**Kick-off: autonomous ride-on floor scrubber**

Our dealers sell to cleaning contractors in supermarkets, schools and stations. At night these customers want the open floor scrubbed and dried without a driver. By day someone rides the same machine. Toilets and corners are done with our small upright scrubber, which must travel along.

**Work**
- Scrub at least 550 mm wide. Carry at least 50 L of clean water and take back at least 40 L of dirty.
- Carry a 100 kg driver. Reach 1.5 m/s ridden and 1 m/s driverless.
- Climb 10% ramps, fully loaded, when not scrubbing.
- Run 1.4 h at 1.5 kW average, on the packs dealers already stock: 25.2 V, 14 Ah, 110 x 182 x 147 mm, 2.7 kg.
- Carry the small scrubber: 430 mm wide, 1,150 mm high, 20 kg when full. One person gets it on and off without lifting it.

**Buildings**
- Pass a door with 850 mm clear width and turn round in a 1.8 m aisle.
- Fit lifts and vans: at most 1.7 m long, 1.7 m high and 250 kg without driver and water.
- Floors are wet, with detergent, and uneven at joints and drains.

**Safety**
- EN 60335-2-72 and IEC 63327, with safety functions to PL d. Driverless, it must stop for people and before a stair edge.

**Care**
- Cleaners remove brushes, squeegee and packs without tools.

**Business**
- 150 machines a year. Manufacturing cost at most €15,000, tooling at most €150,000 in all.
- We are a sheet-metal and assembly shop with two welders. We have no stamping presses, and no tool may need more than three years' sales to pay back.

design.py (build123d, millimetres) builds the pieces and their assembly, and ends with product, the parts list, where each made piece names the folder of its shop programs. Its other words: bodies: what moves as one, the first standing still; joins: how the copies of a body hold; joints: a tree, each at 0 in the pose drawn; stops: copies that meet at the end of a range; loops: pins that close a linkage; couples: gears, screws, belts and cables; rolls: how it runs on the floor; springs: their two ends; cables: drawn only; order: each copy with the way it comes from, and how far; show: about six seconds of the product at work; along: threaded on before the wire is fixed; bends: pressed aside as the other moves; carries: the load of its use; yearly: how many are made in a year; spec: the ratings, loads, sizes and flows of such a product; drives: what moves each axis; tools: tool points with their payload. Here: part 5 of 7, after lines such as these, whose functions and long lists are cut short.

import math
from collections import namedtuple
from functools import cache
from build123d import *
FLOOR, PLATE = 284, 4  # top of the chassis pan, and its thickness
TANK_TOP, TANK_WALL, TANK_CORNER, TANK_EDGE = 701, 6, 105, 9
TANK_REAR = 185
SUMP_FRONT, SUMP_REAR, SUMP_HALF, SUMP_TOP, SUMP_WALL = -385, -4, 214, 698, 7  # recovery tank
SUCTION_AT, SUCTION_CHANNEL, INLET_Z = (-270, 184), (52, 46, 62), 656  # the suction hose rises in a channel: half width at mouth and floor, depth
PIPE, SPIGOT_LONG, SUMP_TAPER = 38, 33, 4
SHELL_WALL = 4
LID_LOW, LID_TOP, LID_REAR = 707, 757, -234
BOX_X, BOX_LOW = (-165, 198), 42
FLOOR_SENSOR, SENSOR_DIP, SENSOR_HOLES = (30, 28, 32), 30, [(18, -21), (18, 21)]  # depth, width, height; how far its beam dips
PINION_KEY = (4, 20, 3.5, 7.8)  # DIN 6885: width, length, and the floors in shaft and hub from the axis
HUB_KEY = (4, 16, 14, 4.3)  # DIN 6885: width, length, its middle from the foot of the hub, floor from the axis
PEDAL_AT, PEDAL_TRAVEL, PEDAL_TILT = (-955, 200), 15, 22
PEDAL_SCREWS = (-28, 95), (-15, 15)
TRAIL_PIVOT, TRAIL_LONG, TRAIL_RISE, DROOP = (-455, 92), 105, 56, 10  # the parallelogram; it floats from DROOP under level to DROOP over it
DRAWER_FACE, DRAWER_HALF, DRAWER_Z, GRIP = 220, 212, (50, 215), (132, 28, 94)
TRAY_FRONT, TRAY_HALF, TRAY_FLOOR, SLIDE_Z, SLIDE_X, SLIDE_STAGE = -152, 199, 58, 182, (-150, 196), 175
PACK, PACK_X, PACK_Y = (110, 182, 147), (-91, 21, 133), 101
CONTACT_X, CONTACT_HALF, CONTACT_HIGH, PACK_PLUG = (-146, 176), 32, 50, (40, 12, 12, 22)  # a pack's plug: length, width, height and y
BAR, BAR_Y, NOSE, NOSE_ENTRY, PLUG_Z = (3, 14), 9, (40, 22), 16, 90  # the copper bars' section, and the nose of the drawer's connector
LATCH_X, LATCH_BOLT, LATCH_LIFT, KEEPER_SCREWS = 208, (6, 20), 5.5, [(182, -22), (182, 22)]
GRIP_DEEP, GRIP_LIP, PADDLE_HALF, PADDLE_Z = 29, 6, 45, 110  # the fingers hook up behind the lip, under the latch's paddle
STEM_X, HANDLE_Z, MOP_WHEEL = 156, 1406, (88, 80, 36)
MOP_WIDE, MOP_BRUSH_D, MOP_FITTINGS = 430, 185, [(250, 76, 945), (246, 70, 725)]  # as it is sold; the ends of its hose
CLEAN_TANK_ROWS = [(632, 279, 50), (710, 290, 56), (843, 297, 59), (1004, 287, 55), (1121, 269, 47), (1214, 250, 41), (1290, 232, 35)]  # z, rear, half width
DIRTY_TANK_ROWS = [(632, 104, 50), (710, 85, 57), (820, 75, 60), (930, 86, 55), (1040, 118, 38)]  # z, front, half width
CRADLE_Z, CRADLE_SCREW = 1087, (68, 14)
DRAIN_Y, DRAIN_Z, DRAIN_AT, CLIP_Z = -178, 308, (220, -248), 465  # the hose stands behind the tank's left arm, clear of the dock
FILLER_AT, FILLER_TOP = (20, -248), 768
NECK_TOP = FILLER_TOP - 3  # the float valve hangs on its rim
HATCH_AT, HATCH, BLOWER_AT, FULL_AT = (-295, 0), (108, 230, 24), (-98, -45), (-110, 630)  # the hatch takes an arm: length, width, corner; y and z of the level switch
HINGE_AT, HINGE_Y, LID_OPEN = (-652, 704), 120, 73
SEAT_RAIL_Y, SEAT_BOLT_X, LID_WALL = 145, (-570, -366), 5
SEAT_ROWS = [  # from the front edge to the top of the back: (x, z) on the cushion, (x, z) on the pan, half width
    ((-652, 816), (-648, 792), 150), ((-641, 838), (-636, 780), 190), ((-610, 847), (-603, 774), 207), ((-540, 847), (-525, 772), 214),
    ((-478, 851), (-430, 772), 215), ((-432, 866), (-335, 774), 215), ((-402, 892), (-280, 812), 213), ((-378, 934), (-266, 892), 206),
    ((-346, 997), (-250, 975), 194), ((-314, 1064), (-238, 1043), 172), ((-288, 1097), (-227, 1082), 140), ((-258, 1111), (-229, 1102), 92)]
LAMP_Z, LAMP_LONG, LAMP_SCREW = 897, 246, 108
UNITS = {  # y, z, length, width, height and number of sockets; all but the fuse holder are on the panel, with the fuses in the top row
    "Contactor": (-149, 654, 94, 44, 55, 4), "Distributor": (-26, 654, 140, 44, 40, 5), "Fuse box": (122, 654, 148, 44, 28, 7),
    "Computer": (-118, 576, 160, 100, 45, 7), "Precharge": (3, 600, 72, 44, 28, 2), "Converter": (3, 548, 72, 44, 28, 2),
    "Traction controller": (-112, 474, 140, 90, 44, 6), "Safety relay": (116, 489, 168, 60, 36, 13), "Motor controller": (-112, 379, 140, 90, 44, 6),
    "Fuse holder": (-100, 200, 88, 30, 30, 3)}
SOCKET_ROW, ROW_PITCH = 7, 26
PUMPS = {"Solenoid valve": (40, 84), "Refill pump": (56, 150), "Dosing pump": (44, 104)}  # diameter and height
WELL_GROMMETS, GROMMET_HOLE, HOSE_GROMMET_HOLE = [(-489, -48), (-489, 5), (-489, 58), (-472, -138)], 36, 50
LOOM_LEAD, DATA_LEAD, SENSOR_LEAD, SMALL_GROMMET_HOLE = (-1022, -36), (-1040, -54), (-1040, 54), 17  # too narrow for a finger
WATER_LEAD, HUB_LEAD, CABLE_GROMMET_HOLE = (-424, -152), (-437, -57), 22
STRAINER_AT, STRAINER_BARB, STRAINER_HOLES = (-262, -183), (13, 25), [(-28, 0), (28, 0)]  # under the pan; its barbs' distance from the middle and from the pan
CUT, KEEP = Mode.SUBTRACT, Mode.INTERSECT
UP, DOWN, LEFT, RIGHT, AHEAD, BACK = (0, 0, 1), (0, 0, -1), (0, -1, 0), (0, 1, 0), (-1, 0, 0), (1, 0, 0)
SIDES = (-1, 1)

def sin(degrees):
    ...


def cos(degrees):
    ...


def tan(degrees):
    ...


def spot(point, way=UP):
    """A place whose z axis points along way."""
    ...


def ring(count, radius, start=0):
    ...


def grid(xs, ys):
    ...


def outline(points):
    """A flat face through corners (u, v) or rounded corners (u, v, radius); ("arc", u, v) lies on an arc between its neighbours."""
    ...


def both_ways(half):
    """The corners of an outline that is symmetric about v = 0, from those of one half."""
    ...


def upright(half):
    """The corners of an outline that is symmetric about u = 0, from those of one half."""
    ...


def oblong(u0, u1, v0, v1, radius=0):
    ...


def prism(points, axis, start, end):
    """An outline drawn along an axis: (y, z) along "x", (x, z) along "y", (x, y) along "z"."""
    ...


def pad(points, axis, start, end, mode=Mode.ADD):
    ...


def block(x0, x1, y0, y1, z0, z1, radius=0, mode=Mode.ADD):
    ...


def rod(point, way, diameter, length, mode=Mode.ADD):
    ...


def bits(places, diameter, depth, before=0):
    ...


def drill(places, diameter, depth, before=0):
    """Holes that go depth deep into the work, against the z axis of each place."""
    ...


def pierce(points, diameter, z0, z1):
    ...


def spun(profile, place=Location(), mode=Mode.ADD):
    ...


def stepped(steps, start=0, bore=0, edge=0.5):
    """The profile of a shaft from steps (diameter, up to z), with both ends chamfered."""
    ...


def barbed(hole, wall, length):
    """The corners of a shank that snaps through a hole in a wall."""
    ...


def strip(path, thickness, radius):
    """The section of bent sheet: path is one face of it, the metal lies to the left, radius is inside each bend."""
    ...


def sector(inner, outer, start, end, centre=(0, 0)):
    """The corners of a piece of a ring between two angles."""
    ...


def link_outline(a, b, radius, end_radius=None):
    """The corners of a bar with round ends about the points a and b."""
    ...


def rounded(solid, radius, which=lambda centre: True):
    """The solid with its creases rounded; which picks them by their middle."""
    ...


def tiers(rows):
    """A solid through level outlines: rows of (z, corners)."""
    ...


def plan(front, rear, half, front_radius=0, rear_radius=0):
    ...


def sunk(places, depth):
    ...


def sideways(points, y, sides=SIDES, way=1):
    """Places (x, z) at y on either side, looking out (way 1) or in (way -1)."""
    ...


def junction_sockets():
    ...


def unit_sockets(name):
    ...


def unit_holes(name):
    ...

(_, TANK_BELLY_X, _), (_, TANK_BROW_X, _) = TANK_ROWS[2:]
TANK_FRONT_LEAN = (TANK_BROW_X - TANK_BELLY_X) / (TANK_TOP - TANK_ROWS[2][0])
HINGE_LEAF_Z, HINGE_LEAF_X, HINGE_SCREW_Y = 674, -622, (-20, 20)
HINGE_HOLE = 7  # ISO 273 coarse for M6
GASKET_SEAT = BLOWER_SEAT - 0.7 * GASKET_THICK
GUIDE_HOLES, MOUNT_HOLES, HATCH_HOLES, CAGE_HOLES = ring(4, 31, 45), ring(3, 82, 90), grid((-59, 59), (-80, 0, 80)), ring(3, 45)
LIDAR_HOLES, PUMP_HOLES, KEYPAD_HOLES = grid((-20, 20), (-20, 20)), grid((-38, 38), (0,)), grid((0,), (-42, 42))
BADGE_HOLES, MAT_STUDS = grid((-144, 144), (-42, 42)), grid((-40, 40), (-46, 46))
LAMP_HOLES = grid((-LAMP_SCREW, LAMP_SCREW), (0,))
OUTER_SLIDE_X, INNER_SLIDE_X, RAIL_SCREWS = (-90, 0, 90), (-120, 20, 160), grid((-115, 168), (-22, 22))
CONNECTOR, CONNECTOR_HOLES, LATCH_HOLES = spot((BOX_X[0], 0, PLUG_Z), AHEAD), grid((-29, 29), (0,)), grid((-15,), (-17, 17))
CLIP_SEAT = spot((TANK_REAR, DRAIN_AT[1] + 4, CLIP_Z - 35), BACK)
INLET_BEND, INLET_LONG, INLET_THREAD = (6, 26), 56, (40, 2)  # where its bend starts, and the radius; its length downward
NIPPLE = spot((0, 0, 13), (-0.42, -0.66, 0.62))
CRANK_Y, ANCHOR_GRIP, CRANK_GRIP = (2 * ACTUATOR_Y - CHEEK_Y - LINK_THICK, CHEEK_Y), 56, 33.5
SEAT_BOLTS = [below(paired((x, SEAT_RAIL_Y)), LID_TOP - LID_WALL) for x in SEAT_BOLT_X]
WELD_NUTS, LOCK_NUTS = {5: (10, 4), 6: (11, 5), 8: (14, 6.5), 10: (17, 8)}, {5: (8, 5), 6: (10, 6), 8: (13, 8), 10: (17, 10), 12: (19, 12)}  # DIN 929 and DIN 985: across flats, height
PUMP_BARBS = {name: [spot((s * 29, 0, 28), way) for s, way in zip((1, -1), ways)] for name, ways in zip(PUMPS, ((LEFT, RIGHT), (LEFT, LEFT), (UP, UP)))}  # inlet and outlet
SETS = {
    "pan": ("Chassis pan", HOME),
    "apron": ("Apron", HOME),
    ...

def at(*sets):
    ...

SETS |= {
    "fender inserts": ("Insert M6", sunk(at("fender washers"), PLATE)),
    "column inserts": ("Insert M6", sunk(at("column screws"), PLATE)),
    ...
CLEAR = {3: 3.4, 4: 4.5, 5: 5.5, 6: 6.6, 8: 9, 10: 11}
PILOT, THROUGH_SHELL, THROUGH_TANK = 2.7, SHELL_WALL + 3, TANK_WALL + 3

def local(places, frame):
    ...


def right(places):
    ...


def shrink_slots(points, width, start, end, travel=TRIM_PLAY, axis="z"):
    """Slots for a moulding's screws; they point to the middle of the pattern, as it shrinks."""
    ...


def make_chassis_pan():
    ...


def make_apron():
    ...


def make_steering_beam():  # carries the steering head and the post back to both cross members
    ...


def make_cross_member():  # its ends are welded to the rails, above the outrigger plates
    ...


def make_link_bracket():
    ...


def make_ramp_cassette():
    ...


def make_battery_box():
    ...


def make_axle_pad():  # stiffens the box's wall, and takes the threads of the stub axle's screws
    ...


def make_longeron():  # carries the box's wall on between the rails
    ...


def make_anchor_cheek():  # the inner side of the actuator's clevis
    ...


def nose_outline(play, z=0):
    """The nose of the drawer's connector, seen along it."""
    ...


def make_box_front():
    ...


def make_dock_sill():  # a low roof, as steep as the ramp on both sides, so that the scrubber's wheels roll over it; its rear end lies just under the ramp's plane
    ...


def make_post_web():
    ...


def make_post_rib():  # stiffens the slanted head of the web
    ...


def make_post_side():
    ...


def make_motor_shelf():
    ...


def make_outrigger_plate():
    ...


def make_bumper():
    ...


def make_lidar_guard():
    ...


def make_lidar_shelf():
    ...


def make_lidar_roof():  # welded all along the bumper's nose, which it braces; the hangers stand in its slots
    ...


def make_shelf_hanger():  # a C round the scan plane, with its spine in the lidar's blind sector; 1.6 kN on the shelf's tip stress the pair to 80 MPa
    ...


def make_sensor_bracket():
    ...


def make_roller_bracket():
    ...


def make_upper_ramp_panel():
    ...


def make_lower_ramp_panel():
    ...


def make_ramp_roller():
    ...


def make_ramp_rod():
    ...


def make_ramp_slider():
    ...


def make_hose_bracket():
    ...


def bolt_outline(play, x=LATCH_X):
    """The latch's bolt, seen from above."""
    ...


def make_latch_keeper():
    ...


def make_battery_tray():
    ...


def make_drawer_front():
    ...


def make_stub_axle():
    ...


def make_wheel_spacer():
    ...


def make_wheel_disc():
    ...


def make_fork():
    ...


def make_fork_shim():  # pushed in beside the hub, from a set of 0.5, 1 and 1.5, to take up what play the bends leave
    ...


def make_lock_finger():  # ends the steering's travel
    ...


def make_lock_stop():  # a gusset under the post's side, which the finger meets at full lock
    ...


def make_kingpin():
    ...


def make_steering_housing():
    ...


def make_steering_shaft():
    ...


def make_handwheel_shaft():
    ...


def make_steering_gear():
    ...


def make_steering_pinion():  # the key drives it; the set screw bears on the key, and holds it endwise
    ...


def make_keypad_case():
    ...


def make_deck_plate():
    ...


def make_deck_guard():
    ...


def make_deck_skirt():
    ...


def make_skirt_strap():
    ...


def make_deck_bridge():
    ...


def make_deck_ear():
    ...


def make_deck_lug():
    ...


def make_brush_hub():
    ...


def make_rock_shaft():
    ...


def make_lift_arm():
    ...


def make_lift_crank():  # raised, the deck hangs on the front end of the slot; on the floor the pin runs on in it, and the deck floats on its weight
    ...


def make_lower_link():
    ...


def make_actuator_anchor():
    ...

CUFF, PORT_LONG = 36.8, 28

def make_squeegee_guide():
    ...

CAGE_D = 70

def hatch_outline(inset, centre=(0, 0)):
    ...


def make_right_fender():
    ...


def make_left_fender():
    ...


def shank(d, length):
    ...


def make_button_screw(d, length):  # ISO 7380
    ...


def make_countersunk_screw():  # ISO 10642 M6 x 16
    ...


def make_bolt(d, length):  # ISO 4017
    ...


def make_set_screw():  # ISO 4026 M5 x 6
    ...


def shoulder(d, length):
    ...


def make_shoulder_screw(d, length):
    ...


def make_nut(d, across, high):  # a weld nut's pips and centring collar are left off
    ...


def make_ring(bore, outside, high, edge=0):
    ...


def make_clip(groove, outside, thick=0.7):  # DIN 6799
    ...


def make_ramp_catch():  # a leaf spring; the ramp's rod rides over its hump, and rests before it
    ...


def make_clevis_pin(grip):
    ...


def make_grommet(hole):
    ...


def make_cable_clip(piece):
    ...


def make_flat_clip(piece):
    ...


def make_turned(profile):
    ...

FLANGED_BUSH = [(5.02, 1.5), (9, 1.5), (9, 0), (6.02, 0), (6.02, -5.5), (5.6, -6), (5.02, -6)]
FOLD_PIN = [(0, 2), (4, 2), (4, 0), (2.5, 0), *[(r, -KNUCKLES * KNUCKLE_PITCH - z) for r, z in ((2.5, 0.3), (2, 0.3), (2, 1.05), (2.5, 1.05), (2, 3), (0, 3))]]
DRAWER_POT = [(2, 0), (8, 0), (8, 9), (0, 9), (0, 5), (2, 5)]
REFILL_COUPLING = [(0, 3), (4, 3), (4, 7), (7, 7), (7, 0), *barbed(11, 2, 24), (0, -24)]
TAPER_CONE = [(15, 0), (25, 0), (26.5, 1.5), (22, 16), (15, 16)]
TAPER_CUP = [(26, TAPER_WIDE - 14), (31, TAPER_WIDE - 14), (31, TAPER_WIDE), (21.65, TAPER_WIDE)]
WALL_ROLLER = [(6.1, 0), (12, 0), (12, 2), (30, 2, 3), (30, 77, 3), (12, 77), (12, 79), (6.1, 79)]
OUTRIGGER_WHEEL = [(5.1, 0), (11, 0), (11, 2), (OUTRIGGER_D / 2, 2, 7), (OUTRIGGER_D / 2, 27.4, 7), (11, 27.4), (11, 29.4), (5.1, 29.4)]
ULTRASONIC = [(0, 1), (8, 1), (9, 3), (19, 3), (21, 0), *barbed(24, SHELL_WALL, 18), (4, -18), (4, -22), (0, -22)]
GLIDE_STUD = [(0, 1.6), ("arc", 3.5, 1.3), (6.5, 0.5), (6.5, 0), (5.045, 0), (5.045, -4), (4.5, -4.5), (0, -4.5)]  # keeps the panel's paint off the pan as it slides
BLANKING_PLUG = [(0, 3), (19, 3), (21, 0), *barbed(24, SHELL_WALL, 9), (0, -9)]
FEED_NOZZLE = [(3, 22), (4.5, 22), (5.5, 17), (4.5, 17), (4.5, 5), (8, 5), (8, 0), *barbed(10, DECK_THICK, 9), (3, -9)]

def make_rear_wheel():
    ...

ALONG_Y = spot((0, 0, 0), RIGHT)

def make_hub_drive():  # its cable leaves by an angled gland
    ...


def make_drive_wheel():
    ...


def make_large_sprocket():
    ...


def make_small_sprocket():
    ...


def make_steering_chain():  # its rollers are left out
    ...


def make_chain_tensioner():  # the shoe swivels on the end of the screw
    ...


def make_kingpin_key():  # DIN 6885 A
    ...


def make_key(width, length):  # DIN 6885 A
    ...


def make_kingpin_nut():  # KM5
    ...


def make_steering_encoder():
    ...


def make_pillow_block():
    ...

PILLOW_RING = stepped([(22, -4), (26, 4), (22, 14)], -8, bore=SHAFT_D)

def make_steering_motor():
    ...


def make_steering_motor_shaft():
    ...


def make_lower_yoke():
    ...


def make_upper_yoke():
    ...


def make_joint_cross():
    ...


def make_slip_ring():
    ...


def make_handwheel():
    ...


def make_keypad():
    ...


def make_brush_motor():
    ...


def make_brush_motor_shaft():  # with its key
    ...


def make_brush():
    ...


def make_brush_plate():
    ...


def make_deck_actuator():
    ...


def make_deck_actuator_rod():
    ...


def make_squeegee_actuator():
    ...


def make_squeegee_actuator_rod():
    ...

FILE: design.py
def make_rake_link():  # turning its middle sets the rake of the blades, a degree to the millimetre
    ends = sideways([(0, 0), (TRAIL_LONG, 0)], 7, (1,))
    with BuildPart() as part:
        for end in ends:
            spun([(0, 0), (6.5, 0), (8, -2), (13, -2, 1), (13, -12, 1), (8, -12), (6.5, -14), (0, -14)], end)
        for start, way in ((0, BACK), (TRAIL_LONG, AHEAD)):
            spun([(0, 10), (4.5, 10), (7, 18), (7, 38), (5, 38), (5, TRAIL_LONG / 2), (0, TRAIL_LONG / 2)], spot((start, 0, 0), way))
        for start, long, across in ((38, 5, 14), (TRAIL_LONG / 2 - 4, 8, 12), (TRAIL_LONG - 43, 5, 14)):
            pad(ring(6, across / 2 / cos(30), 30), "x", start, start + long)
        drill(ends, 10.02, 14)
    return part.part


SUCTION_CUFF = [(16, -4), (23, -4), (23, 24), (CUFF / 2, 24), (CUFF / 2, 0), (16, 0)]


def make_suction_elbow():
    with BuildPart() as part:
        spun([(CUFF / 2, 0), (22, 0), (22, 22), (16, 22), (16, 18), (CUFF / 2, 18)])
        bend = outline(sector(16, 22, 0, 180)).fuse(outline(sector(16, 22, 180, 360))).clean().moved(Pos(0, 0, 22))
        add(Solid.revolve(bend.face(), -90, Axis((0, 23, 22), BACK)))
    return part.part


def lobed(count, radius, z0, z1, bite):
    rod((0, 0, z0), UP, 2 * radius, z1 - z0)
    pierce(ring(count, radius + bite * 0.45), 2 * bite, z0, z1)


def make_star_knob():
    with BuildPart() as part:
        lobed(5, 20, 14, 26, 8)
        spun([(0, 14), (9, 14), (9, 0), *shank(6, 16)])
    return part.part


def make_castor_knob():
    with BuildPart() as part:
        lobed(5, 19, 8, 20, 7)
        spun([(4, 0), (9, 0), (11, 8), (4, 8)])
        pierce([(0, 0)], 8, 0, 12)
    return part.part


def make_roller_knob():
    with BuildPart() as part:
        spun([(0, 46), (13, 46, 2), (13, 28), (5, 28), (5, 22), (8, 20), (6, 16), (10, 13), (8, 9), (12, 5), (12, 0), *shoulder(10, 25)])
    return part.part


def make_castor_fork():
    with BuildPart() as part:
        pad(strip([(-9, -8), (-9, 25), (9, 25), (9, -8)], 2, 2), "x", -9, 9)
        rod((0, 0, 27), UP, 8, 58)
        rod((0, -13, 0), RIGHT, 6, 26)
    return part.part


def make_castor_wheel():
    with BuildPart() as part:
        spun([(3.05, -8.8), (8, -8.8), (8, -7.5), (22, -7.5, 4), (22, 7.5, 4), (8, 7.5), (8, 8.8), (3.05, 8.8)], ALONG_Y)
    return part.part


# ---------------------------------------------------------------- bought units: drawer, electrics and plumbing

def slide_bar(half):
    pad(both_ways(half), "x", *SLIDE_X)


def make_outer_slide():
    with BuildPart() as part:
        slide_bar([(13, 22.5), (2, 22.5), (2, 17), (4.5, 17), (4.5, 20), (8.5, 20)])
        block(SLIDE_X[0] + 10, SLIDE_X[0] + 20 + SLIDE_STAGE, 8, 14, -4, 4, mode=CUT)
        drill([spot((x, 13, s * 12), RIGHT) for x in OUTER_SLIDE_X for s in SIDES], 4, 4.5)
    return part.part


def make_middle_slide():
    with BuildPart() as part:
        slide_bar([(8.45, 19.95), (4.55, 19.95), (4.55, 16.95), (1, 16.95), (1, 12), (3.5, 12), (3.5, 14), (6, 14)])
        block(SLIDE_X[0] + 30, SLIDE_X[0] + 40 + SLIDE_STAGE, 5, 9, -4, 4, mode=CUT)
        block(SLIDE_X[0] + 10, SLIDE_X[0] + 20, 8, 11, -3.5, 3.5)
    return part.part


def make_inner_slide():
    with BuildPart() as part:
        slide_bar([(5.95, 13.95), (3.55, 13.95), (3.55, 11.95), (0, 11.95)])
        block(SLIDE_X[0] + 30, SLIDE_X[0] + 40, 5, 8, -3.5, 3.5)
        drill([spot((x, 0, s * 8), LEFT) for x in INNER_SLIDE_X for s in SIDES], 4, 5)
    return part.part


def make_drawer_grip():
    u, v = GRIP[0] / 2, GRIP[1] / 2
    with BuildPart() as part:
        block(-u - 2, u + 2, -v - 2, v + 2, 0, 2, 3)
        block(3.1 - u, u - 3.1, 2.1 - v, v - 2.1, -GRIP_DEEP - 1.5, 0, 1)
        pad(upright([(v - 2.2, -GRIP_LIP), (v - 1.5, -2.6), (v - 1.5, -2.05)]), "x", -20, 20)
        block(4.6 - u, u - 4.6, 3.6 - v, v - 3.6, -GRIP_DEEP, 2, 1, CUT)
        block(-PADDLE_HALF - 5, PADDLE_HALF + 5, 0, v, -GRIP_DEEP, -GRIP_LIP, mode=CUT)  # its roof is open under the latch's paddle
    return part.part


def make_latch_case():
    with BuildPart() as part:
        block(-22, 6, -24, 24, 0, 20, 3)
        pad(bolt_outline(0.1, 0), "z", 0, 20, CUT)
        block(-22, 0, -6.1, 6.1, 4, 8 + LATCH_LIFT, mode=CUT)
        pierce(LATCH_HOLES, 4, 0, 8)
    return part.part


def make_latch_bolt():  # its bevel rides over the keeper as the drawer shuts; the fingers that pull the grip lift its paddle
    u, v, tip, paddle = LATCH_BOLT[0] / 2, LATCH_BOLT[1] / 2, BOX_LOW - PLATE - TRAY_FLOOR, PADDLE_Z - TRAY_FLOOR
    front, rear = DRAWER_FACE - GRIP_DEEP - LATCH_X, DRAWER_FACE - GRIP_LIP - LATCH_X
    with BuildPart() as part:
        pad([(u, tip), (u, 18), (-u, 18), (-u, tip + 6), (u - 1, tip)], "y", -v, v)
        pad([(0, 4), (0, 8), (-23, 8), (-23, paddle), (0, paddle), (0, paddle + 4), (-28, paddle + 4, 3), (-28, 4, 3)], "y", -6, 6)
        block(front, rear, -PADDLE_HALF, PADDLE_HALF, paddle, paddle + 4, 4)
    return part.part


def bar_room(y=0, z=0):
    return oblong(y - BAR[0] / 2, y + BAR[0] / 2, z - BAR[1] / 2, z + BAR[1] / 2)


def make_contact_rail():  # the bars lie inside it; the two shrouded blades of each pack's plug are left out
    (front, rear), (length, width, high, y), z = CONTACT_X, PACK_PLUG, PLUG_Z - TRAY_FLOOR
    with BuildPart() as part:
        block(front, rear, -CONTACT_HALF, CONTACT_HALF, 0, CONTACT_HIGH, 3)
        for u, v in grid(PACK_X, (-y, y)):
            block(u - length / 2, u + length / 2, v - width / 2, v + width / 2, CONTACT_HIGH, CONTACT_HIGH + high, 3)
        pad(nose_outline(0.5, z), "x", front, front + NOSE_ENTRY + 4, CUT)
        for s in SIDES:
            pad(bar_room(s * BAR_Y, z), "x", front, rear - 10, CUT)
        pierce(RAIL_SCREWS, 4, 0, 9)
    return part.part


def make_contact_bar():  # one for each pole; its front end is a blade in the rail's socket
    with BuildPart() as part:
        pad(bar_room(), "x", CONTACT_X[0] + 3, CONTACT_X[1] - 10)
    return part.part


def make_drawer_connector():  # its nose floats on the flange, and its sprung contacts grip 13 of each blade
    tip = BOX_X[0] - CONTACT_X[0] - NOSE_ENTRY
    with BuildPart() as part:
        pad(nose_outline(0), "z", tip, 0)
        chamfer(part.edges().group_by(Axis.Z)[0], 3)
        block(-36, 36, -16, 16, 0, 4, 6)
        pad(nose_outline(2), "z", 4, 16)
        for s in SIDES:
            pad(bar_room(s * BAR_Y), "z", tip, tip + NOSE_ENTRY + 1, CUT)
        pierce(CONNECTOR_HOLES, CLEAR[4], 0, 4)
    return part.part

def make_junction_block():
    with BuildPart() as part:
        block(-20, 20, -58, 58, 0, 3, 4)
        block(-20, 20, -45, 45, 3, 20, 3)
        for x, y in junction_sockets():
            rod((x, y, 20), UP, 13, 4)
        pierce(grid((0,), (-52, 52)), CLEAR[4], 0, 3)
    return part.part


def make_battery_pack():
    length, width, high = PACK
    with BuildPart() as part:
        block(-length / 2, length / 2, -width / 2, width / 2, 0, high, 14)
        chamfer(part.edges().group_by(Axis.Z)[-1], 6)
        pad(upright([(70, high), (48, high + 24, 12)]), "x", -14, 14)
        pad(upright([(44, high), (36, high + 13, 5)]), "x", -15, 15, CUT)
        block(-length, length, -width, CONTACT_HALF + 0.5 - PACK_Y, 0, CONTACT_HIGH + 0.5, mode=CUT)
        u, v, y = PACK_PLUG[0] / 2 + 0.05, PACK_PLUG[1] / 2 + 0.05, PACK_PLUG[3] - PACK_Y
        block(-u, u, y - v, y + v, CONTACT_HIGH, CONTACT_HIGH + PACK_PLUG[2] + 1, 3, CUT)
    return part.part


def make_unit(name):  # a sealed unit on a foot, with a keyed socket on its face for each lead
    _, _, length, width, high, count = UNITS[name]
    half = (length - 28) / min(count, SOCKET_ROW) / 2 - 1
    with BuildPart() as part:
        block(-length / 2, length / 2, -width / 2, width / 2, 0, 3, 3)
        block(12 - length / 2, length / 2 - 12, -width / 2, width / 2, 3, high - 8, 4)
        for x, y in unit_sockets(name):
            block(x - half, x + half, y - half, y + half + 1, high - 8, high, 1)
            block(x - half + 1.5, x + half - 1.5, y - half + 1.5, y + half - 0.5, high - 6, high, mode=CUT)
            block(x - 1, x + 1, y + half - 1.6, y + half - 0.5, high - 6, high)
        if width > 60:
            for y in range(-18, int(width / 2) - 4, 8):
                block(16 - length / 2, length / 2 - 16, y, y + 3, high - 8, high - 1)
        pierce(unit_holes(name), CLEAR[4], 0, 3)
    return part.part


def make_pump(name):  # an upright pump or valve on a foot, with two elbow barbs
    diameter, high = PUMPS[name]
    with BuildPart() as part:
        block(-45, 45, -diameter / 2, diameter / 2, 0, 4, 5)
        block(-24, 24, -diameter / 2, diameter / 2, 4, 42, 6)
        spun([(0, 42), (diameter / 2 - 2, 42), (diameter / 2 - 2, high, 3), (0, high)])
        for s in SIDES:
            block(*sorted((s * 24, s * 34)), -5, 5, 23, 33)
        add(bits(PUMP_BARBS[name], 9, 0, 14))
        pierce(PUMP_HOLES, CLEAR[4], 0, 4)
    return part.part


def make_tank_tap():  # a plain outlet; the strainer has the cock
    with BuildPart() as part:
        spun([(4, 34), (5.5, 34), (5.5, 16), (12, 14), (12, 5), (16, 5), (16, 0), *barbed(20, THROUGH_TANK + 2, 36), (4, -36)])
    return part.part


def make_strainer():  # a hand under the left rail shuts its cock and unscrews its bowl
    side, drop = STRAINER_BARB
    with BuildPart() as part:
        block(-35, 35, -12, 12, -2.5, 0, 5)
        block(-21, 21, -21, 21, -40, -2.5, 6)
        spun([(0, -40), (20, -40), (20, -52), (18, -54), (17, -100, 6), (0, -100)])
        for s in SIDES:
            rod((-21, s * side, -drop), AHEAD, 9, 12)
        rod((21, -12, -drop - 6), BACK, 8, 4)
        block(25, 29, -16, -8, -drop - 36, -drop - 2)
        pierce(STRAINER_HOLES, CLEAR[4], -2.5, 0)
    return part.part


def make_float_valve():  # the cap's spigot feeds it, and its float shuts it 5 under the tank's roof; air and a can's water pass between its arms
    high = FILLER_TOP - NECK_TOP
    with BuildPart() as part:
        spun([(7.05, high), (11, high), (11, -58), (3, -60), (3, -65), (15, -65, 3), (15, -97, 3), (0, -97), (0, -55), (6, -55), (6, -6), (7.05, -6)])
        arm = prism([(10, high), (28, high), (28, 0), (17.8, 0), (17.8, -6), (10, -14)], "y", -3, 3)
        add([arm.rotate(Axis.Z, 120 * k) for k in range(3)])
        drill([spot((0, 12, -50), RIGHT)], 9, 24)
    return part.part


def make_solution_drain():
    with BuildPart() as part:
        block(-16, 16, -31, 31, 0, 4, 6)
        spun([(0, 4), (13, 4), (13, 22), (18, 22), (18, 40, 3), (0, 40)])
        rod((0, 0, 11), AHEAD, 12, 24)
        pierce(grid((0,), (-24, 24)), CLEAR[4], 0, 4)
    return part.part


def make_filler_cap():  # with the coupling pulled off, its nipple turns inside the cap's own circle
    with BuildPart() as part:
        lobed(12, 41, -22, 4, 5)
        spun([(0, 14), (11, 14), (14, 4), (0, 4)])
        spun([(0, -4), (9, -4), (9, 16), (7.5, 16), (7.5, 25), (6.5, 25), (6.5, 28), (7.5, 28), (7.5, 34), (6.5, 36), (0, 36)], NIPPLE)
        pierce([(0, 0)], 60, -22, 0)
        rod((0, 0, -8), UP, 14, 8)
        groove = prism(oblong(28, 34, -5, 5, 1), "z", -22, 0)  # they vent the tank, and spill 15 L/min at 0.02 bar if the valve sticks
        add([groove.rotate(Axis.Z, 15 + 60 * k) for k in range(6)], mode=CUT)
        pierce([(0, 0)], 10, -8, 13)
        drill([NIPPLE * Pos(0, 0, 36)], 9, 37)
    return part.part


def make_hose_coupling():  # pulling back its sleeve frees it from the cap's nipple
    with BuildPart() as part:
        spun([(7.55, 16), (13, 16), (13, 24), (15, 25), (15, 32), (12, 34), (12, 46), (16, 48), (17, 70), (14, 78), (7, 78), (7, 68), (4.5, 68), (4.5, 36.5), (7.55, 36.5), (7.55, 27.8), (7.2, 27.8), (7.2, 25.2), (7.55, 25.2)])
    return part.part


def make_hatch_ring():
    with BuildPart() as part:
        pad(hatch_outline(-10), "z", 0, 3)
        pad(hatch_outline(0.3), "z", -15, 0)
        pad(hatch_outline(4), "z", -12, 3, CUT)
        pad(hatch_outline(7), "z", -15, -12, CUT)
        for side in SIDES:  # the basket's rim lies against these
            block(side * (HATCH[0] / 2 - 7), side * (HATCH[0] / 2 - 4), -4, 4, -12, -10)
        pierce(HATCH_HOLES, 4, 0, 3)
    return part.part


def make_hatch_lid():
    with BuildPart() as part:
        pad(hatch_outline(2), "z", 3, 6)
        pad(hatch_outline(4), "z", -9.9, 3)
        pad(hatch_outline(7), "z", -9.9, 3, CUT)
    return part.part


def make_debris_basket():  # it hangs before the inlet; of wire mesh, whose holes are left out
    def walls(inset):
        u = HATCH[0] / 2 - inset
        return oblong(-u, u, inset, HATCH[1] / 2 - inset, HATCH[2] - inset)
    inlet = SUCTION_AT[0] - HATCH_AT[0]
    with BuildPart() as part:
        pad([(u, v, 0 if v < 10 else r) for u, v, r in walls(4.5)], "z", -12, -10)
        pad(walls(7.5), "z", -130, -12)
        pad(walls(8.3), "z", -129.2, -10, CUT)
        block(inlet - 22, inlet + 18, HATCH[1] / 2 - 22, HATCH[1] / 2, INLET_Z - SUMP_TOP - 26, INLET_Z - SUMP_TOP + 20, mode=CUT)
    return part.part


def make_inlet_elbow():
    (start, radius), bore = INLET_BEND, PIPE - 6
    with BuildPart() as part:
        spun(stepped([(INLET_THREAD[0] - 0.2, 0), (54, 4), (PIPE, start)], -42, bore=bore, edge=0))
        section = outline(sector(bore / 2, PIPE / 2, 0, 180)).fuse(outline(sector(bore / 2, PIPE / 2, 180, 360))).clean().moved(Pos(0, 0, start))
        add(Solid.revolve(section.face(), -90, Axis((0, radius, start), BACK)))
        spun(stepped([(PIPE, INLET_LONG)], radius, bore=bore, edge=0), spot((0, 0, start + radius), RIGHT))
    return part.part


def make_cage_neck():  # the ball's seat
    with BuildPart() as part:
        spun([(24, 9.5), (26.9, 9.5), (26.9, GASKET_SEAT), (39.5, GASKET_SEAT), (39.5, 3), (51, 3), (51, 0), (CAGE_D / 2 - 0.5, 0), (CAGE_D / 2 - 0.5, -12), (29, -12), (29, -20), (29.4, -20), (28.5, -26), (24, -26)])
        pierce(CAGE_HOLES, 4, 0, 3)
    return part.part


def make_float_cage():  # with its ball inside; a hand pulls it off its neck through the hatch
    with BuildPart() as part:
        spun([(29.05, -12), (33, -12), (32, -110), (0, -110), (0, -107), (30, -107), (30, -19.8), (29.05, -19.8)])
        with Locations((0, 0, -79.5)):
            Sphere(28)
        with Locations((0, 0, -64)), PolarLocations(32, 8):
            Box(7, 14, 68, mode=CUT)
    return part.part


BLOWER_OUTLET, SILENCER_OUT, SILENCER_HIGH = (-40, -84, 36), 26, 130


def make_blower():
    with BuildPart() as part:
        spun([(22, 0), (40, 0), (40, 4), (72.5, 4), (72.5, 68, 8), (46, 76), (46, 150), (40, 166, 8), (0, 166), (0, 20), (22, 20)])
        for x, y in MOUNT_HOLES:
            pad(link_outline((x * 0.7, y * 0.7), (x, y), 10), "z", 4, 7)
        rod(BLOWER_OUTLET, RIGHT, 40, 70)
        pierce(MOUNT_HOLES, CLEAR[6], 0, 8)
    return part.part


def make_silencer():
    x, y, z = BLOWER_OUTLET
    with BuildPart() as part:
        spun([(19.96, -10), (24, -10), (24, 10), (0, 10), (0, 0), (19.96, 0)], spot(BLOWER_OUTLET, LEFT))
        spun([(0, -26), (23, -26, 6), (23, SILENCER_HIGH, 2), (0, SILENCER_HIGH)], Pos(x, y - SILENCER_OUT, z))
    return part.part


def make_exhaust_outlet():
    with BuildPart() as part:
        spun([(17, 4), (25, 4), (27, 0), *barbed(44, SHELL_WALL, 8), (19, -8), (19, -24), (17, -24)])
        for y in (-9, 0, 9):
            block(-19, 19, y - 1, y + 1, 0, 3.5)
    return part.part


def make_drain_hose():
    (x, y), start, foot, neck = DRAIN_AT, SUMP_REAR + 8, CLIP_Z - 62, 648
    path = Edge.make_spline([(start + 26, DRAIN_Y, DRAIN_Z), (110, DRAIN_Y - 2, DRAIN_Z), (180, DRAIN_Y - 16, DRAIN_Z + 9), (x - 6, y + 18, DRAIN_Z + 48), (x, y, foot)], tangents=[BACK, UP])
    with BuildPart() as part:
        with BuildSketch(Plane(spot(path @ 0, BACK))):
            Circle(20)
            Circle(16, mode=CUT)
        sweep(path=path)
        spun([(CUFF / 2, 0), (22.5, 0), (22.5, 30), (15.5, 30), (15.5, 25), (CUFF / 2, 25)], spot((start, DRAIN_Y, DRAIN_Z), BACK))
        ribs = [p for z in range(foot - 2, CLIP_Z - 28, 6) for p in ((21, z), (22.5, z + 3))]
        spun([*ribs, (21, CLIP_Z - 26), (23, CLIP_Z - 24), (23, neck), (32, neck + 4), (32, neck + 16), (30, neck + 18), (34, neck + 22), (34, neck + 46), (28, neck + 50), (28, neck + 62), (23, neck + 64), (23, neck + 80, 3), (0, neck + 80), (0, neck + 60), (15, neck + 60), (15, foot - 2)], Pos(x, y, 0))
        add(prism(sector(30, 34, -80, 110, (x + 22, neck + 40)), "y", y - 11, y + 11))
    return part.part


def make_hose_clip():
    across, out, middle = DRAIN_AT[1] - CLIP_SEAT.position.Y, DRAIN_AT[0] - TANK_REAR, CLIP_Z - CLIP_SEAT.position.Z
    with BuildPart() as part:
        block(-12, 12, -10, middle + 22, 0, 4, 3)
        pad(sector(23.25, 28, 125, 415, (across, out)), "y", middle - 22, middle + 22)
        pad([(-12, 3), (12, 3), (across + 12, out - 23), (across, out - 25), (across - 10, out - 23)], "y", middle - 22, middle + 19)
        pierce([(0, 0)], CLEAR[6], 0, 4)
    return part.part


def make_lamp(high):
    end = LAMP_LONG / 2
    with BuildPart() as part:
        add(rounded(prism([(end, 0), (end - 3, high - 4, 12), ("arc", 0, high), (3 - end, high - 4, 12), (-end, 0)], "y", -11, 11), 8, lambda c: c.Z > 1))
        shrink_slots(LAMP_HOLES, 8, 5, high)
        shrink_slots(LAMP_HOLES, CLEAR[4], 0, 5)
    return part.part


def make_key_switch():
    with BuildPart() as part:
        spun([(0, 9), (11, 9), (15, 5), (15, 0), (11, 0), (11, -14), (10, -14), (10, -34), (0, -34)])
        add(prism([(-4, 8), (4, 8), (4, 16), (12, 20, 4), (12, 38, 6), (-12, 38, 6), (-12, 20, 4), (-4, 16)], "y", -1.2, 1.2).rotate(Axis.Z, 50))
    return part.part


def make_sounder():
    with BuildPart() as part:
        spun([(0, 7), (8, 7), (8, 10), (16, 10), (18, 5), (28, 5), (29, 0), (12.7, 0), (12.7, -14), (0, -14)])
        pierce(grid((0,), (-23, 23)), CLEAR[4], 0, 5)
    return part.part


def make_lidar():
    with BuildPart() as part:
        block(-30, 30, -30, 30, 0, 22, 8)
        spun([(0, 22), (29, 22), (25, 54), (27, 54), (27, 66, 4), (0, 66)])
        for s in SIDES:
            rod((30, s * 10, 11), BACK, 12, 10)
        pierce(LIDAR_HOLES, 4, 0, 7)
    return part.part


def make_floor_sensor():  # its beam leaves the slanted face toward -x
    deep, wide, high = FLOOR_SENSOR
    with BuildPart() as part:
        block(8, deep, -SENSOR_HOLES[1][1] - 6, SENSOR_HOLES[1][1] + 6, 0, 3, 3)
        pad([(1, high), (1, high - 4), (1 + 20 * tan(SENSOR_DIP), high - 24), (1 + 20 * tan(SENSOR_DIP), 0), (deep, 0), (deep, high, 3)], "y", -wide / 2, wide / 2)
        drill([spot((1 + 8 * tan(SENSOR_DIP), 0, high - 12), (-cos(SENSOR_DIP), 0, -sin(SENSOR_DIP)))], 14, 1, before=1)
        for s in SIDES:
            rod((deep, s * 7, 14), BACK, 10, 8)
        pierce(SENSOR_HOLES, CLEAR[4], 0, 3)
    return part.part


def make_depth_camera():
    with BuildPart() as part:
        block(-45, 45, -12.5, 12.5, 0, 25, 5)
        pierce(grid((-32, -8, 16, 33), (0,)), 9, 24, 25)
        pierce(grid((-22.5, 22.5), (0,)), 3, 0, 5)
    return part.part


def make_foot_mat():
    with BuildPart() as part:
        block(-54, 54, -60, 60, 0, 1.5, 6)
        for x, y in MAT_STUDS:
            spun([(0, 0), *barbed(6, SHELL_WALL, 8), (0, -8)], Pos(x, y, 0))
    return part.part


def make_pedal_base():
    with BuildPart() as part:
        block(-38, 105, -22, 22, 0, 3, 5)
        block(20, 84, -4, 4, 1.5, 3, 3, CUT)
        rod((0, 0, -34), UP, 30, 34)
        pierce([(0, 0)], 8.1, -6, 3)
        pierce([(0, 0)], 16.1, -22 - PEDAL_TRAVEL + 10, -6)
        shrink_slots(grid(*PEDAL_SCREWS), CLEAR[4], 0, 3)
    return part.part


def make_pedal():
    with BuildPart() as part:
        spun(stepped([(16, -6), (8, 32), (16, 44)], -12))
        spun([(0, -8), (12, -8), (16, 0), (33, 0, 3), (33, 11, 4), (0, 11)], Pos(0, 0, 46) * Rot(0, PEDAL_TILT, 0))
    return part.part


def make_tank_leaf():
    def face(z):
        return TANK_BROW_X - HINGE_AT[0] - (TANK_TOP - HINGE_AT[1] - z) * TANK_FRONT_LEAN
    with BuildPart() as part:
        pad([(face(-3), -3), (face(-42), -42), (face(-42) - 2, -42), (face(-3) - 2, -3)], "y", -32, 32)
        rod((0, -32, 0), RIGHT, 9, 64)
        pad(oblong(-6, 6, -5.2, 6), "y", -16.1, 16.1, CUT)
        rod((0, -32, 0), RIGHT, 5, 64)
        drill(local(right(at("tank leaf screws")), at("tank leaves")[1]), HINGE_HOLE, 3, before=1)
    return part.part


def make_lid_leaf():
    with BuildPart() as part:
        block(0, 14, -16, 16, 1, 3)
        block(12, 42, -32, 32, 1, 3, 3)
        rod((0, -16, 0), RIGHT, 9, 32)
        drill(sideways([(0, 0)], 17, (1,)), 5.1, 34)
        pierce(grid((HINGE_LEAF_X - HINGE_AT[0],), HINGE_SCREW_Y), HINGE_HOLE, 0, 4)
    return part.part


SEAT_PAN = [(0, 0), (0.32, 0), (0.62, 0), (0.8, 0.05), (0.9, 0.28), (0.97, 0.56)]  # shares of half width and depth
SEAT_CUSHION = [(0, 0.76), (0.3, 0.78), (0.58, 0.88), (0.78, 1), (0.92, 0.93), (0.97, 0.72)]


def make_seat():
    def section(cushion, pan, half):
        def curve(shares):
            points = [Vector(pan[0] + (cushion[0] - pan[0]) * v, half * u, pan[1] + (cushion[1] - pan[1]) * v) for u, v in shares]
            return Edge.make_spline(points, parameters=list(range(len(points))))
        under, over = [[*[(-u, v) for u, v in shares[:0:-1]], *shares] for shares in (SEAT_PAN, SEAT_CUSHION)]
        lip, piping = [under[-1], (1.05, 0.59), (0.98, 0.63)], [(0.98, 0.63), (1.01, 0.68), over[-1]]
        other = [[(-u, v) for u, v in shares[::-1]] for shares in (piping, lip)]
        return Wire([curve(shares) for shares in (under, lip, piping, over[::-1], *other)])
    with BuildPart() as part:
        add(Solid.make_loft([section(*row) for row in SEAT_ROWS]))
        for s in SIDES:
            block(-600, -305, s * SEAT_RAIL_Y - 16, s * SEAT_RAIL_Y + 16, LID_TOP, LID_TOP + 14)
        for x in (-560, -400):
            block(x - 25, x + 25, -SEAT_RAIL_Y, SEAT_RAIL_Y, LID_TOP + 10, LID_TOP + 26)
        for root, tip, half in (((-238, 1100), (-217, 1110), 84), ((-642, 798), (-662, 791), 140)):  # the pan's lip
            pad(link_outline(root, tip, 3), "y", -half, half)
        pad(link_outline((-664, LID_TOP + 6), (-598, LID_TOP + 10), 4), "y", SEAT_RAIL_Y - 10, SEAT_RAIL_Y + 10)
        drill(sunk(sum(SEAT_BOLTS, []), LID_WALL), 8, 13)
    return part.part


# ---------------------------------------------------------------- the docked upright scrubber, a machine that is sold on its own

TANK_SEAM = STEM_X + 22


def smooth(rows):
    return Solid.make_loft([outline(points).outer_wire().moved(Pos(0, 0, z)) for z, points in rows])


def stem_room(mode=Mode.ADD):
    block(STEM_X - 21, TANK_SEAM, -20, 20, CLEAN_TANK_ROWS[0][0], HANDLE_Z - 10, 12, mode)


def make_scrubber_stem():
    with BuildPart() as part:
        stem_room()
        spun([(0, -36), (20, -36), ("arc", 24, 0), (20, 36), (0, 36)], spot((STEM_X, 0, HANDLE_Z), RIGHT))
    return part.part


def make_scrubber_trigger():
    with BuildPart() as part:
        pad(strip([(-3, 0), (0, 30), (5, 50), (5, 106)], 9, 20), "x", -8, 8)
        block(-10, 10, -20, 20, -5, 0, mode=CUT)
    return part.part


def make_scrubber_clean_tank():
    with BuildPart() as part:
        add(smooth([(z, plan(TANK_SEAM, rear, half, 6, 0.82 * half)) for z, rear, half in CLEAN_TANK_ROWS]))
        block(196, 236, -22, 22, CLEAN_TANK_ROWS[-1][0], CLEAN_TANK_ROWS[-1][0] + 5, 8)
        for s in SIDES:
            pad(oblong(186, 214, 985, 1045, 12), "y", *sorted((s * 48, s * 70)), CUT)
        for x, y, z in MOP_FITTINGS:
            spun(stepped([(12, y - 12), (18, y)], 20, edge=1.5), spot((x, 0, z), RIGHT))
    return part.part


def make_scrubber_dirty_tank():
    with BuildPart() as part:
        add(smooth([(z, plan(front, TANK_SEAM - 1, half, 0.7 * half, 6)) for z, front, half in DIRTY_TANK_ROWS]))
        for z, half in zip(range(700, 930, 55), (58, 60.5, 61.5, 60.5, 57.5)):  # the marks of its level
            block(122, 162, -half, half, z, z + 3, 3)
        stem_room(CUT)
    return part.part


def make_scrubber_motor():
    top, x = CLEAN_TANK_ROWS[0][0], 198
    with BuildPart() as part:
        add(tiers([(z, plan(front, rear, half, half - 4, half - 4)) for z, front, rear, half in ((474, 148, 252, 50), (555, 144, 256, 54), (592, 106, 277, 60), (top, 102, 281, 61))]))
        add([prism(oblong(56, 110, -2, 2), "z", 562, 588).rotate(Axis.Z, a).moved(Pos(x, 0, 0)) for a in range(-108, 109, 12)], mode=CUT)
        spun([(0, 460), (22, 460, 8), (28, 475), (0, 475)], Pos(x + 6, 0, 0))
        block(112, 150, -26, 26, 450, 595, 10)
        spun(stepped([(46, -50), (36, -44), (46, -32), (36, 32), (46, 44), (36, 50), (46, 66)], -66, edge=2), spot((135, 0, 452), RIGHT))
        block(72, 130, -24, 24, 432, 474, 6)
    return part.part


def make_scrubber_deck():
    x, y, radius = MOP_WHEEL
    with BuildPart() as part:
        add(rounded(prism(upright([(160, 358, 40), ("arc", MOP_WIDE / 2, 485), (160, 612, 40)]), "x", 30, 72), 14, lambda c: c.X > 70))
        for s in SIDES:
            spun([(42, 0), (46, 0), (46, 4), (42, 4)], spot((69, s * 88, 440), BACK), CUT)
            pad(oblong(s * 110 - 24, s * 110 + 24, 556, 592, 6), "x", 58, 75, CUT)
            pad(link_outline((55, 372), (x, FLOOR + radius), 11), "y", *sorted((s * (y - 19), s * (y - 11))))
    return part.part


MOP_GRIP = [(0, 0), (19, 0), (18, 112), (21, 118), (21, 126, 3), (0, 126)]
MOP_BRUSH = [(0, 0), (MOP_BRUSH_D / 2 - 7, 0), (MOP_BRUSH_D / 2, 28), (0, 28)]
MOP_WHEEL_PROFILE = [(0, 0), (MOP_WHEEL[2], 0, 9), (MOP_WHEEL[2], 22, 9), (23, 22), (21, 18), (8, 18), (8, 22), (0, 22)]


def make_strap():
    ear, (low, high) = CRADLE_SCREW[0] + 10, (CRADLE_SCREW[1] - 11, CRADLE_SCREW[1] + 11)
    with BuildPart() as part:
        inner, outer = [(ear, 5), (55, 5, 3.5), (50.5, 108, 41)], [(52, 109.5, 42.5), (56.4, 6.5, 2), (ear, 6.5)]
        pad([*upright(inner), *[(-u, *rest) for u, *rest in outer[::-1]], *outer], "y", low, high)
        add(prism(oblong(-8, 8, low - 3, high + 3, 2), "z", 108.5, 113))
        pierce(grid((-CRADLE_SCREW[0], CRADLE_SCREW[0]), (CRADLE_SCREW[1],)), CLEAR[6], 4, 7)
    return part.part


# ---------------------------------------------------------------- assembly

def placed(piece, shape):
    """All copies of a piece."""
    return [place * shape for name, places in SETS.values() if name == piece for place in places]


if __name__ == "__main__":
    assembly = Compound(children=[
        *placed("Chassis pan", make_chassis_pan()),  # Chassis pan
        *placed("Apron", make_apron()),  # Apron
        *placed("Steering beam", make_steering_beam()),  # Steering beam
        *placed("Cross member", make_cross_member()),  # Cross member
        *placed("Link bracket", make_link_bracket()),  # Link bracket
        *placed("Ramp cassette", make_ramp_cassette()),  # Ramp cassette
        *placed("Battery box", make_battery_box()),  # Battery box
        *placed("Axle pad", make_axle_pad()),  # Axle pad
        *placed("Longeron", make_longeron()),  # Longeron
        *placed("Anchor cheek", make_anchor_cheek()),  # Anchor cheek
        *placed("Box front", make_box_front()),  # Box front
        *placed("Dock sill", make_dock_sill()),  # Dock sill
        *placed("Post web", make_post_web()),  # Post web
        *placed("Post rib", make_post_rib()),  # Post rib
        *placed("Post side", make_post_side()),  # Post side
        *placed("Motor shelf", make_motor_shelf()),  # Motor shelf
        *placed("Lock stop", make_lock_stop()),  # Lock stop
        *placed("Grommet", make_grommet(GROMMET_HOLE)),  # Grommet
        *placed("Small grommet", make_grommet(SMALL_GROMMET_HOLE)),  # Small grommet
        *placed("Hose grommet", make_grommet(HOSE_GROMMET_HOLE)),  # Hose grommet
        *placed("Cable grommet", make_grommet(CABLE_GROMMET_HOLE)),  # Cable grommet
        *placed("Upper ramp panel", make_upper_ramp_panel()),  # Upper ramp panel
        *placed("Lower ramp panel", make_lower_ramp_panel()),  # Lower ramp panel
        *placed("Fold pin", make_turned(FOLD_PIN)),  # Fold pin
        *placed("Clip 4", make_clip(4, 9)),  # Clip 4
        *placed("Ramp roller", make_ramp_roller()),  # Ramp roller
        *placed("Shoulder screw 6x8", make_shoulder_screw(6, 8)),  # Shoulder screw 6x8
        *placed("Ramp slider", make_ramp_slider()),  # Ramp slider
        *placed("Ramp rod", make_ramp_rod()),  # Ramp rod
        *placed("Clip 6", make_clip(6, 12)),  # Clip 6
        *placed("Glide stud", make_turned(GLIDE_STUD)),  # Glide stud
        *placed("Ramp catch", make_ramp_catch()),  # Ramp catch
        *placed("Button screw M3x6", make_button_screw(3, 6)),  # Button screw M3x6
        *placed("Hose bracket", make_hose_bracket()),  # Hose bracket
        *placed("Button screw M4x6", make_button_screw(4, 6)),  # Button screw M4x6
        *placed("Refill coupling", make_turned(REFILL_COUPLING)),  # Refill coupling
        *placed("Battery tray", make_battery_tray()),  # Battery tray
        *placed("Drawer front", make_drawer_front()),  # Drawer front
        *placed("Drawer grip", make_drawer_grip()),  # Drawer grip
        *placed("Outer slide", make_outer_slide()),  # Outer slide
        *placed("Middle slide", make_middle_slide()),  # Middle slide
        *placed("Inner slide", make_inner_slide()),  # Inner slide
        *placed("Contact rail", make_contact_rail()),  # Contact rail
        *placed("Contact bar", make_contact_bar()),  # Contact bar
        *placed("Latch case", make_latch_case()),  # Latch case
        *placed("Latch bolt", make_latch_bolt()),  # Latch bolt
        *placed("Latch keeper", make_latch_keeper()),  # Latch keeper
        *placed("Button screw M4x8", make_button_screw(4, 8)),  # Button screw M4x8
        *placed("Drawer connector", make_drawer_connector()),  # Drawer connector
        *placed("Drawer magnet", make_turned(DRAWER_POT)),  # Drawer magnet
        *placed("Cable clip", make_cable_clip("Cable clip")),  # Cable clip
        *placed("Large cable clip", make_cable_clip("Large cable clip")),  # Large cable clip
        *placed("Lead clip", make_flat_clip("Lead clip")),  # Lead clip
        *placed("Tube clip", make_flat_clip("Tube clip")),  # Tube clip
        *placed("Bundle clip", make_flat_clip("Bundle clip")),  # Bundle clip
        *placed("Drain clip", make_flat_clip("Drain clip")),  # Drain clip
        *placed("Battery pack", make_battery_pack()),  # Battery pack
        *placed("Stub axle", make_stub_axle()),  # Stub axle
        *placed("Button screw M8x20", make_button_screw(8, 20)),  # Button screw M8x20
        *placed("Rear wheel", make_rear_wheel()),  # Rear wheel
        *placed("Wheel bearing outer", make_ring(33.6, 52, 15)),  # Wheel bearing outer
        *placed("Wheel bearing inner", make_ring(25, 33.6, 15)),  # Wheel bearing inner
        *placed("Wheel spacer", make_wheel_spacer()),  # Wheel spacer
        *placed("Large washer", make_ring(10.5, 30, 2.5)),  # Large washer
        *placed("Bolt M10x20", make_bolt(10, 20)),  # Bolt M10x20
        *placed("Wheel disc", make_wheel_disc()),  # Wheel disc
        *placed("Left fender", make_left_fender()),  # Left fender
        *placed("Right fender", make_right_fender()),  # Right fender
        *placed("Countersunk screw M6x16", make_countersunk_screw()),  # Countersunk screw M6x16
        *placed("Ultrasonic sensor", make_turned(ULTRASONIC)),  # Ultrasonic sensor
        *placed("Blanking plug", make_turned(BLANKING_PLUG)),  # Blanking plug
        *placed("Solution drain", make_solution_drain()),  # Solution drain
        *placed("Steering housing", make_steering_housing()),  # Steering housing
        *placed("Button screw M8x12", make_button_screw(8, 12)),  # Button screw M8x12
        *placed("Taper cup", make_turned(TAPER_CUP)),  # Taper cup
        *placed("Taper cone", make_turned(TAPER_CONE)),  # Taper cone
        *placed("Shaft seal", make_ring(38, 62, 7)),  # Shaft seal
        *placed("Fork", make_fork()),  # Fork
        *placed("Fork shim", make_fork_shim()),  # Fork shim
        *placed("Kingpin", make_kingpin()),  # Kingpin
        *placed("Lock finger", make_lock_finger()),  # Lock finger
        *placed("Hub drive", make_hub_drive()),  # Hub drive
        *placed("Drive wheel", make_drive_wheel()),  # Drive wheel
        *placed("Key 8x7", make_kingpin_key()),  # Key 8x7
        *placed("Large sprocket", make_large_sprocket()),  # Large sprocket
        *placed("Kingpin nut", make_kingpin_nut()),  # Kingpin nut
        *placed("Steering encoder", make_steering_encoder()),  # Steering encoder
        *placed("Encoder hub", make_ring(20, 26, 22)),  # Encoder hub
        *placed("Steering chain", make_steering_chain()),  # Steering chain
        *placed("Chain tensioner", make_chain_tensioner()),  # Chain tensioner
        *placed("Thin nut M10", make_nut(10, 16, 5)),  # Thin nut M10
        *placed("Small sprocket", make_small_sprocket()),  # Small sprocket
        *placed("Steering shaft", make_steering_shaft()),  # Steering shaft

        *placed("Pillow block", make_pillow_block()),  # Pillow block
        *placed("Pillow block ring", make_turned(PILLOW_RING)),  # Pillow block ring
        *placed("Button screw M6x16", make_button_screw(6, 16)),  # Button screw M6x16
        *placed("Steering gear", make_steering_gear()),  # Steering gear
        *placed("Steering pinion", make_steering_pinion()),  # Steering pinion
        *placed("Steering motor", make_steering_motor()),  # Steering motor
        *placed("Steering motor shaft", make_steering_motor_shaft()),  # Steering motor shaft
        *placed("Button screw M5x12", make_button_screw(5, 12)),  # Button screw M5x12
        *placed("Lower yoke", make_lower_yoke()),  # Lower yoke
        *placed("Joint cross", make_joint_cross()),  # Joint cross
        *placed("Upper yoke", make_upper_yoke()),  # Upper yoke
        *placed("Handwheel shaft", make_handwheel_shaft()),  # Handwheel shaft
        *placed("Cross pin", make_ring(3, 5.08, 26, 0.5)),  # Cross pin
        *placed("Set screw M5x6", make_set_screw()),  # Set screw M5x6
        *placed("Slip ring", make_slip_ring()),  # Slip ring
        *placed("Slip ring rotor", make_ring(15, 28, 20)),  # Slip ring rotor
        *placed("Junction block", make_junction_block()),  # Junction block
        *placed("Handwheel", make_handwheel()),  # Handwheel
        *placed("Key 4x4", make_key(*HUB_KEY[:2])),  # Key 4x4
        *placed("Key 4x4x20", make_key(*PINION_KEY[:2])),  # Key 4x4x20
        *placed("Lock nut M12", make_nut(12, *LOCK_NUTS[12])),  # Lock nut M12
        *placed("Keypad case", make_keypad_case()),  # Keypad case
        *placed("Button screw M5x10", make_button_screw(5, 10)),  # Button screw M5x10
        *placed("Keypad", make_keypad()),  # Keypad
        *placed("Outrigger plate", make_outrigger_plate()),  # Outrigger plate
        *placed("Outrigger wheel", make_turned(OUTRIGGER_WHEEL)),  # Outrigger wheel
        *placed("Shoulder screw 10x30", make_shoulder_screw(10, 30)),  # Shoulder screw 10x30
        *placed("Bumper", make_bumper()),  # Bumper
        *placed("Lidar shelf", make_lidar_shelf()),  # Lidar shelf
        *placed("Lidar guard", make_lidar_guard()),  # Lidar guard
        *placed("Lidar roof", make_lidar_roof()),  # Lidar roof
        *placed("Shelf hanger", make_shelf_hanger()),  # Shelf hanger
        *placed("Sensor bracket", make_sensor_bracket()),  # Sensor bracket
        *placed("Floor sensor", make_floor_sensor()),  # Floor sensor
        *placed("Bolt M8x16", make_bolt(8, 16)),  # Bolt M8x16
        *placed("Bolt M8x20", make_bolt(8, 20)),  # Bolt M8x20
        *placed("Roller bracket", make_roller_bracket()),  # Roller bracket
        *placed("Wall roller", make_turned(WALL_ROLLER)),  # Wall roller
        *placed("Shoulder screw 12x80", make_shoulder_screw(12, 80)),  # Shoulder screw 12x80
        *placed("Lidar", make_lidar()),  # Lidar
        *placed("Deck plate", make_deck_plate()),  # Deck plate
        *placed("Deck guard", make_deck_guard()),  # Deck guard
        *placed("Deck skirt", make_deck_skirt()),  # Deck skirt
        *placed("Skirt strap", make_skirt_strap()),  # Skirt strap
        *placed("Button screw M4x10", make_button_screw(4, 10)),  # Button screw M4x10
        *placed("Deck bridge", make_deck_bridge()),  # Deck bridge
        *placed("Deck ear", make_deck_ear()),  # Deck ear
        *placed("Deck lug", make_deck_lug()),  # Deck lug
        *placed("Shoulder screw 10x12", make_shoulder_screw(10, 12)),  # Shoulder screw 10x12
        *placed("Brush motor", make_brush_motor()),  # Brush motor
        *placed("Brush motor shaft", make_brush_motor_shaft()),  # Brush motor shaft
        *placed("Button screw M8x16", make_button_screw(8, 16)),  # Button screw M8x16
        *placed("Brush hub", make_brush_hub()),  # Brush hub
        *placed("Drive pin", make_ring(0, 8.01, 24, 0.8)),  # Drive pin
        *placed("Brush magnet", make_ring(0, 15, 5)),  # Brush magnet
        *placed("Brush", make_brush()),  # Brush
        *placed("Brush plate", make_brush_plate()),  # Brush plate
        *placed("Feed nozzle", make_turned(FEED_NOZZLE)),  # Feed nozzle
        *placed("Rock shaft", make_rock_shaft()),  # Rock shaft
        *placed("Lift arm", make_lift_arm()),  # Lift arm
        *placed("Lift crank", make_lift_crank()),  # Lift crank
        *placed("Lower link", make_lower_link()),  # Lower link
        *placed("Flanged bush", make_turned(FLANGED_BUSH)),  # Flanged bush
        *placed("Shoulder screw 10x10", make_shoulder_screw(10, 10)),  # Shoulder screw 10x10
        *placed("Actuator anchor", make_actuator_anchor()),  # Actuator anchor
        *placed("Deck actuator", make_deck_actuator()),  # Deck actuator
        *placed("Deck actuator rod", make_deck_actuator_rod()),  # Deck actuator rod
        *placed("Clevis pin", make_clevis_pin(ANCHOR_GRIP)),  # Clevis pin
        *placed("Anchor spacer", make_ring(10.2, 14, 25)),  # Anchor spacer
        *placed("Crank pin", make_clevis_pin(CRANK_GRIP)),  # Crank pin
        *placed("Clip 8", make_clip(8, 16, 1)),  # Clip 8
        *placed("Squeegee guide", make_squeegee_guide()),  # Squeegee guide
        *placed("Squeegee actuator", make_squeegee_actuator()),  # Squeegee actuator
        *placed("Squeegee actuator rod", make_squeegee_actuator_rod()),  # Squeegee actuator rod
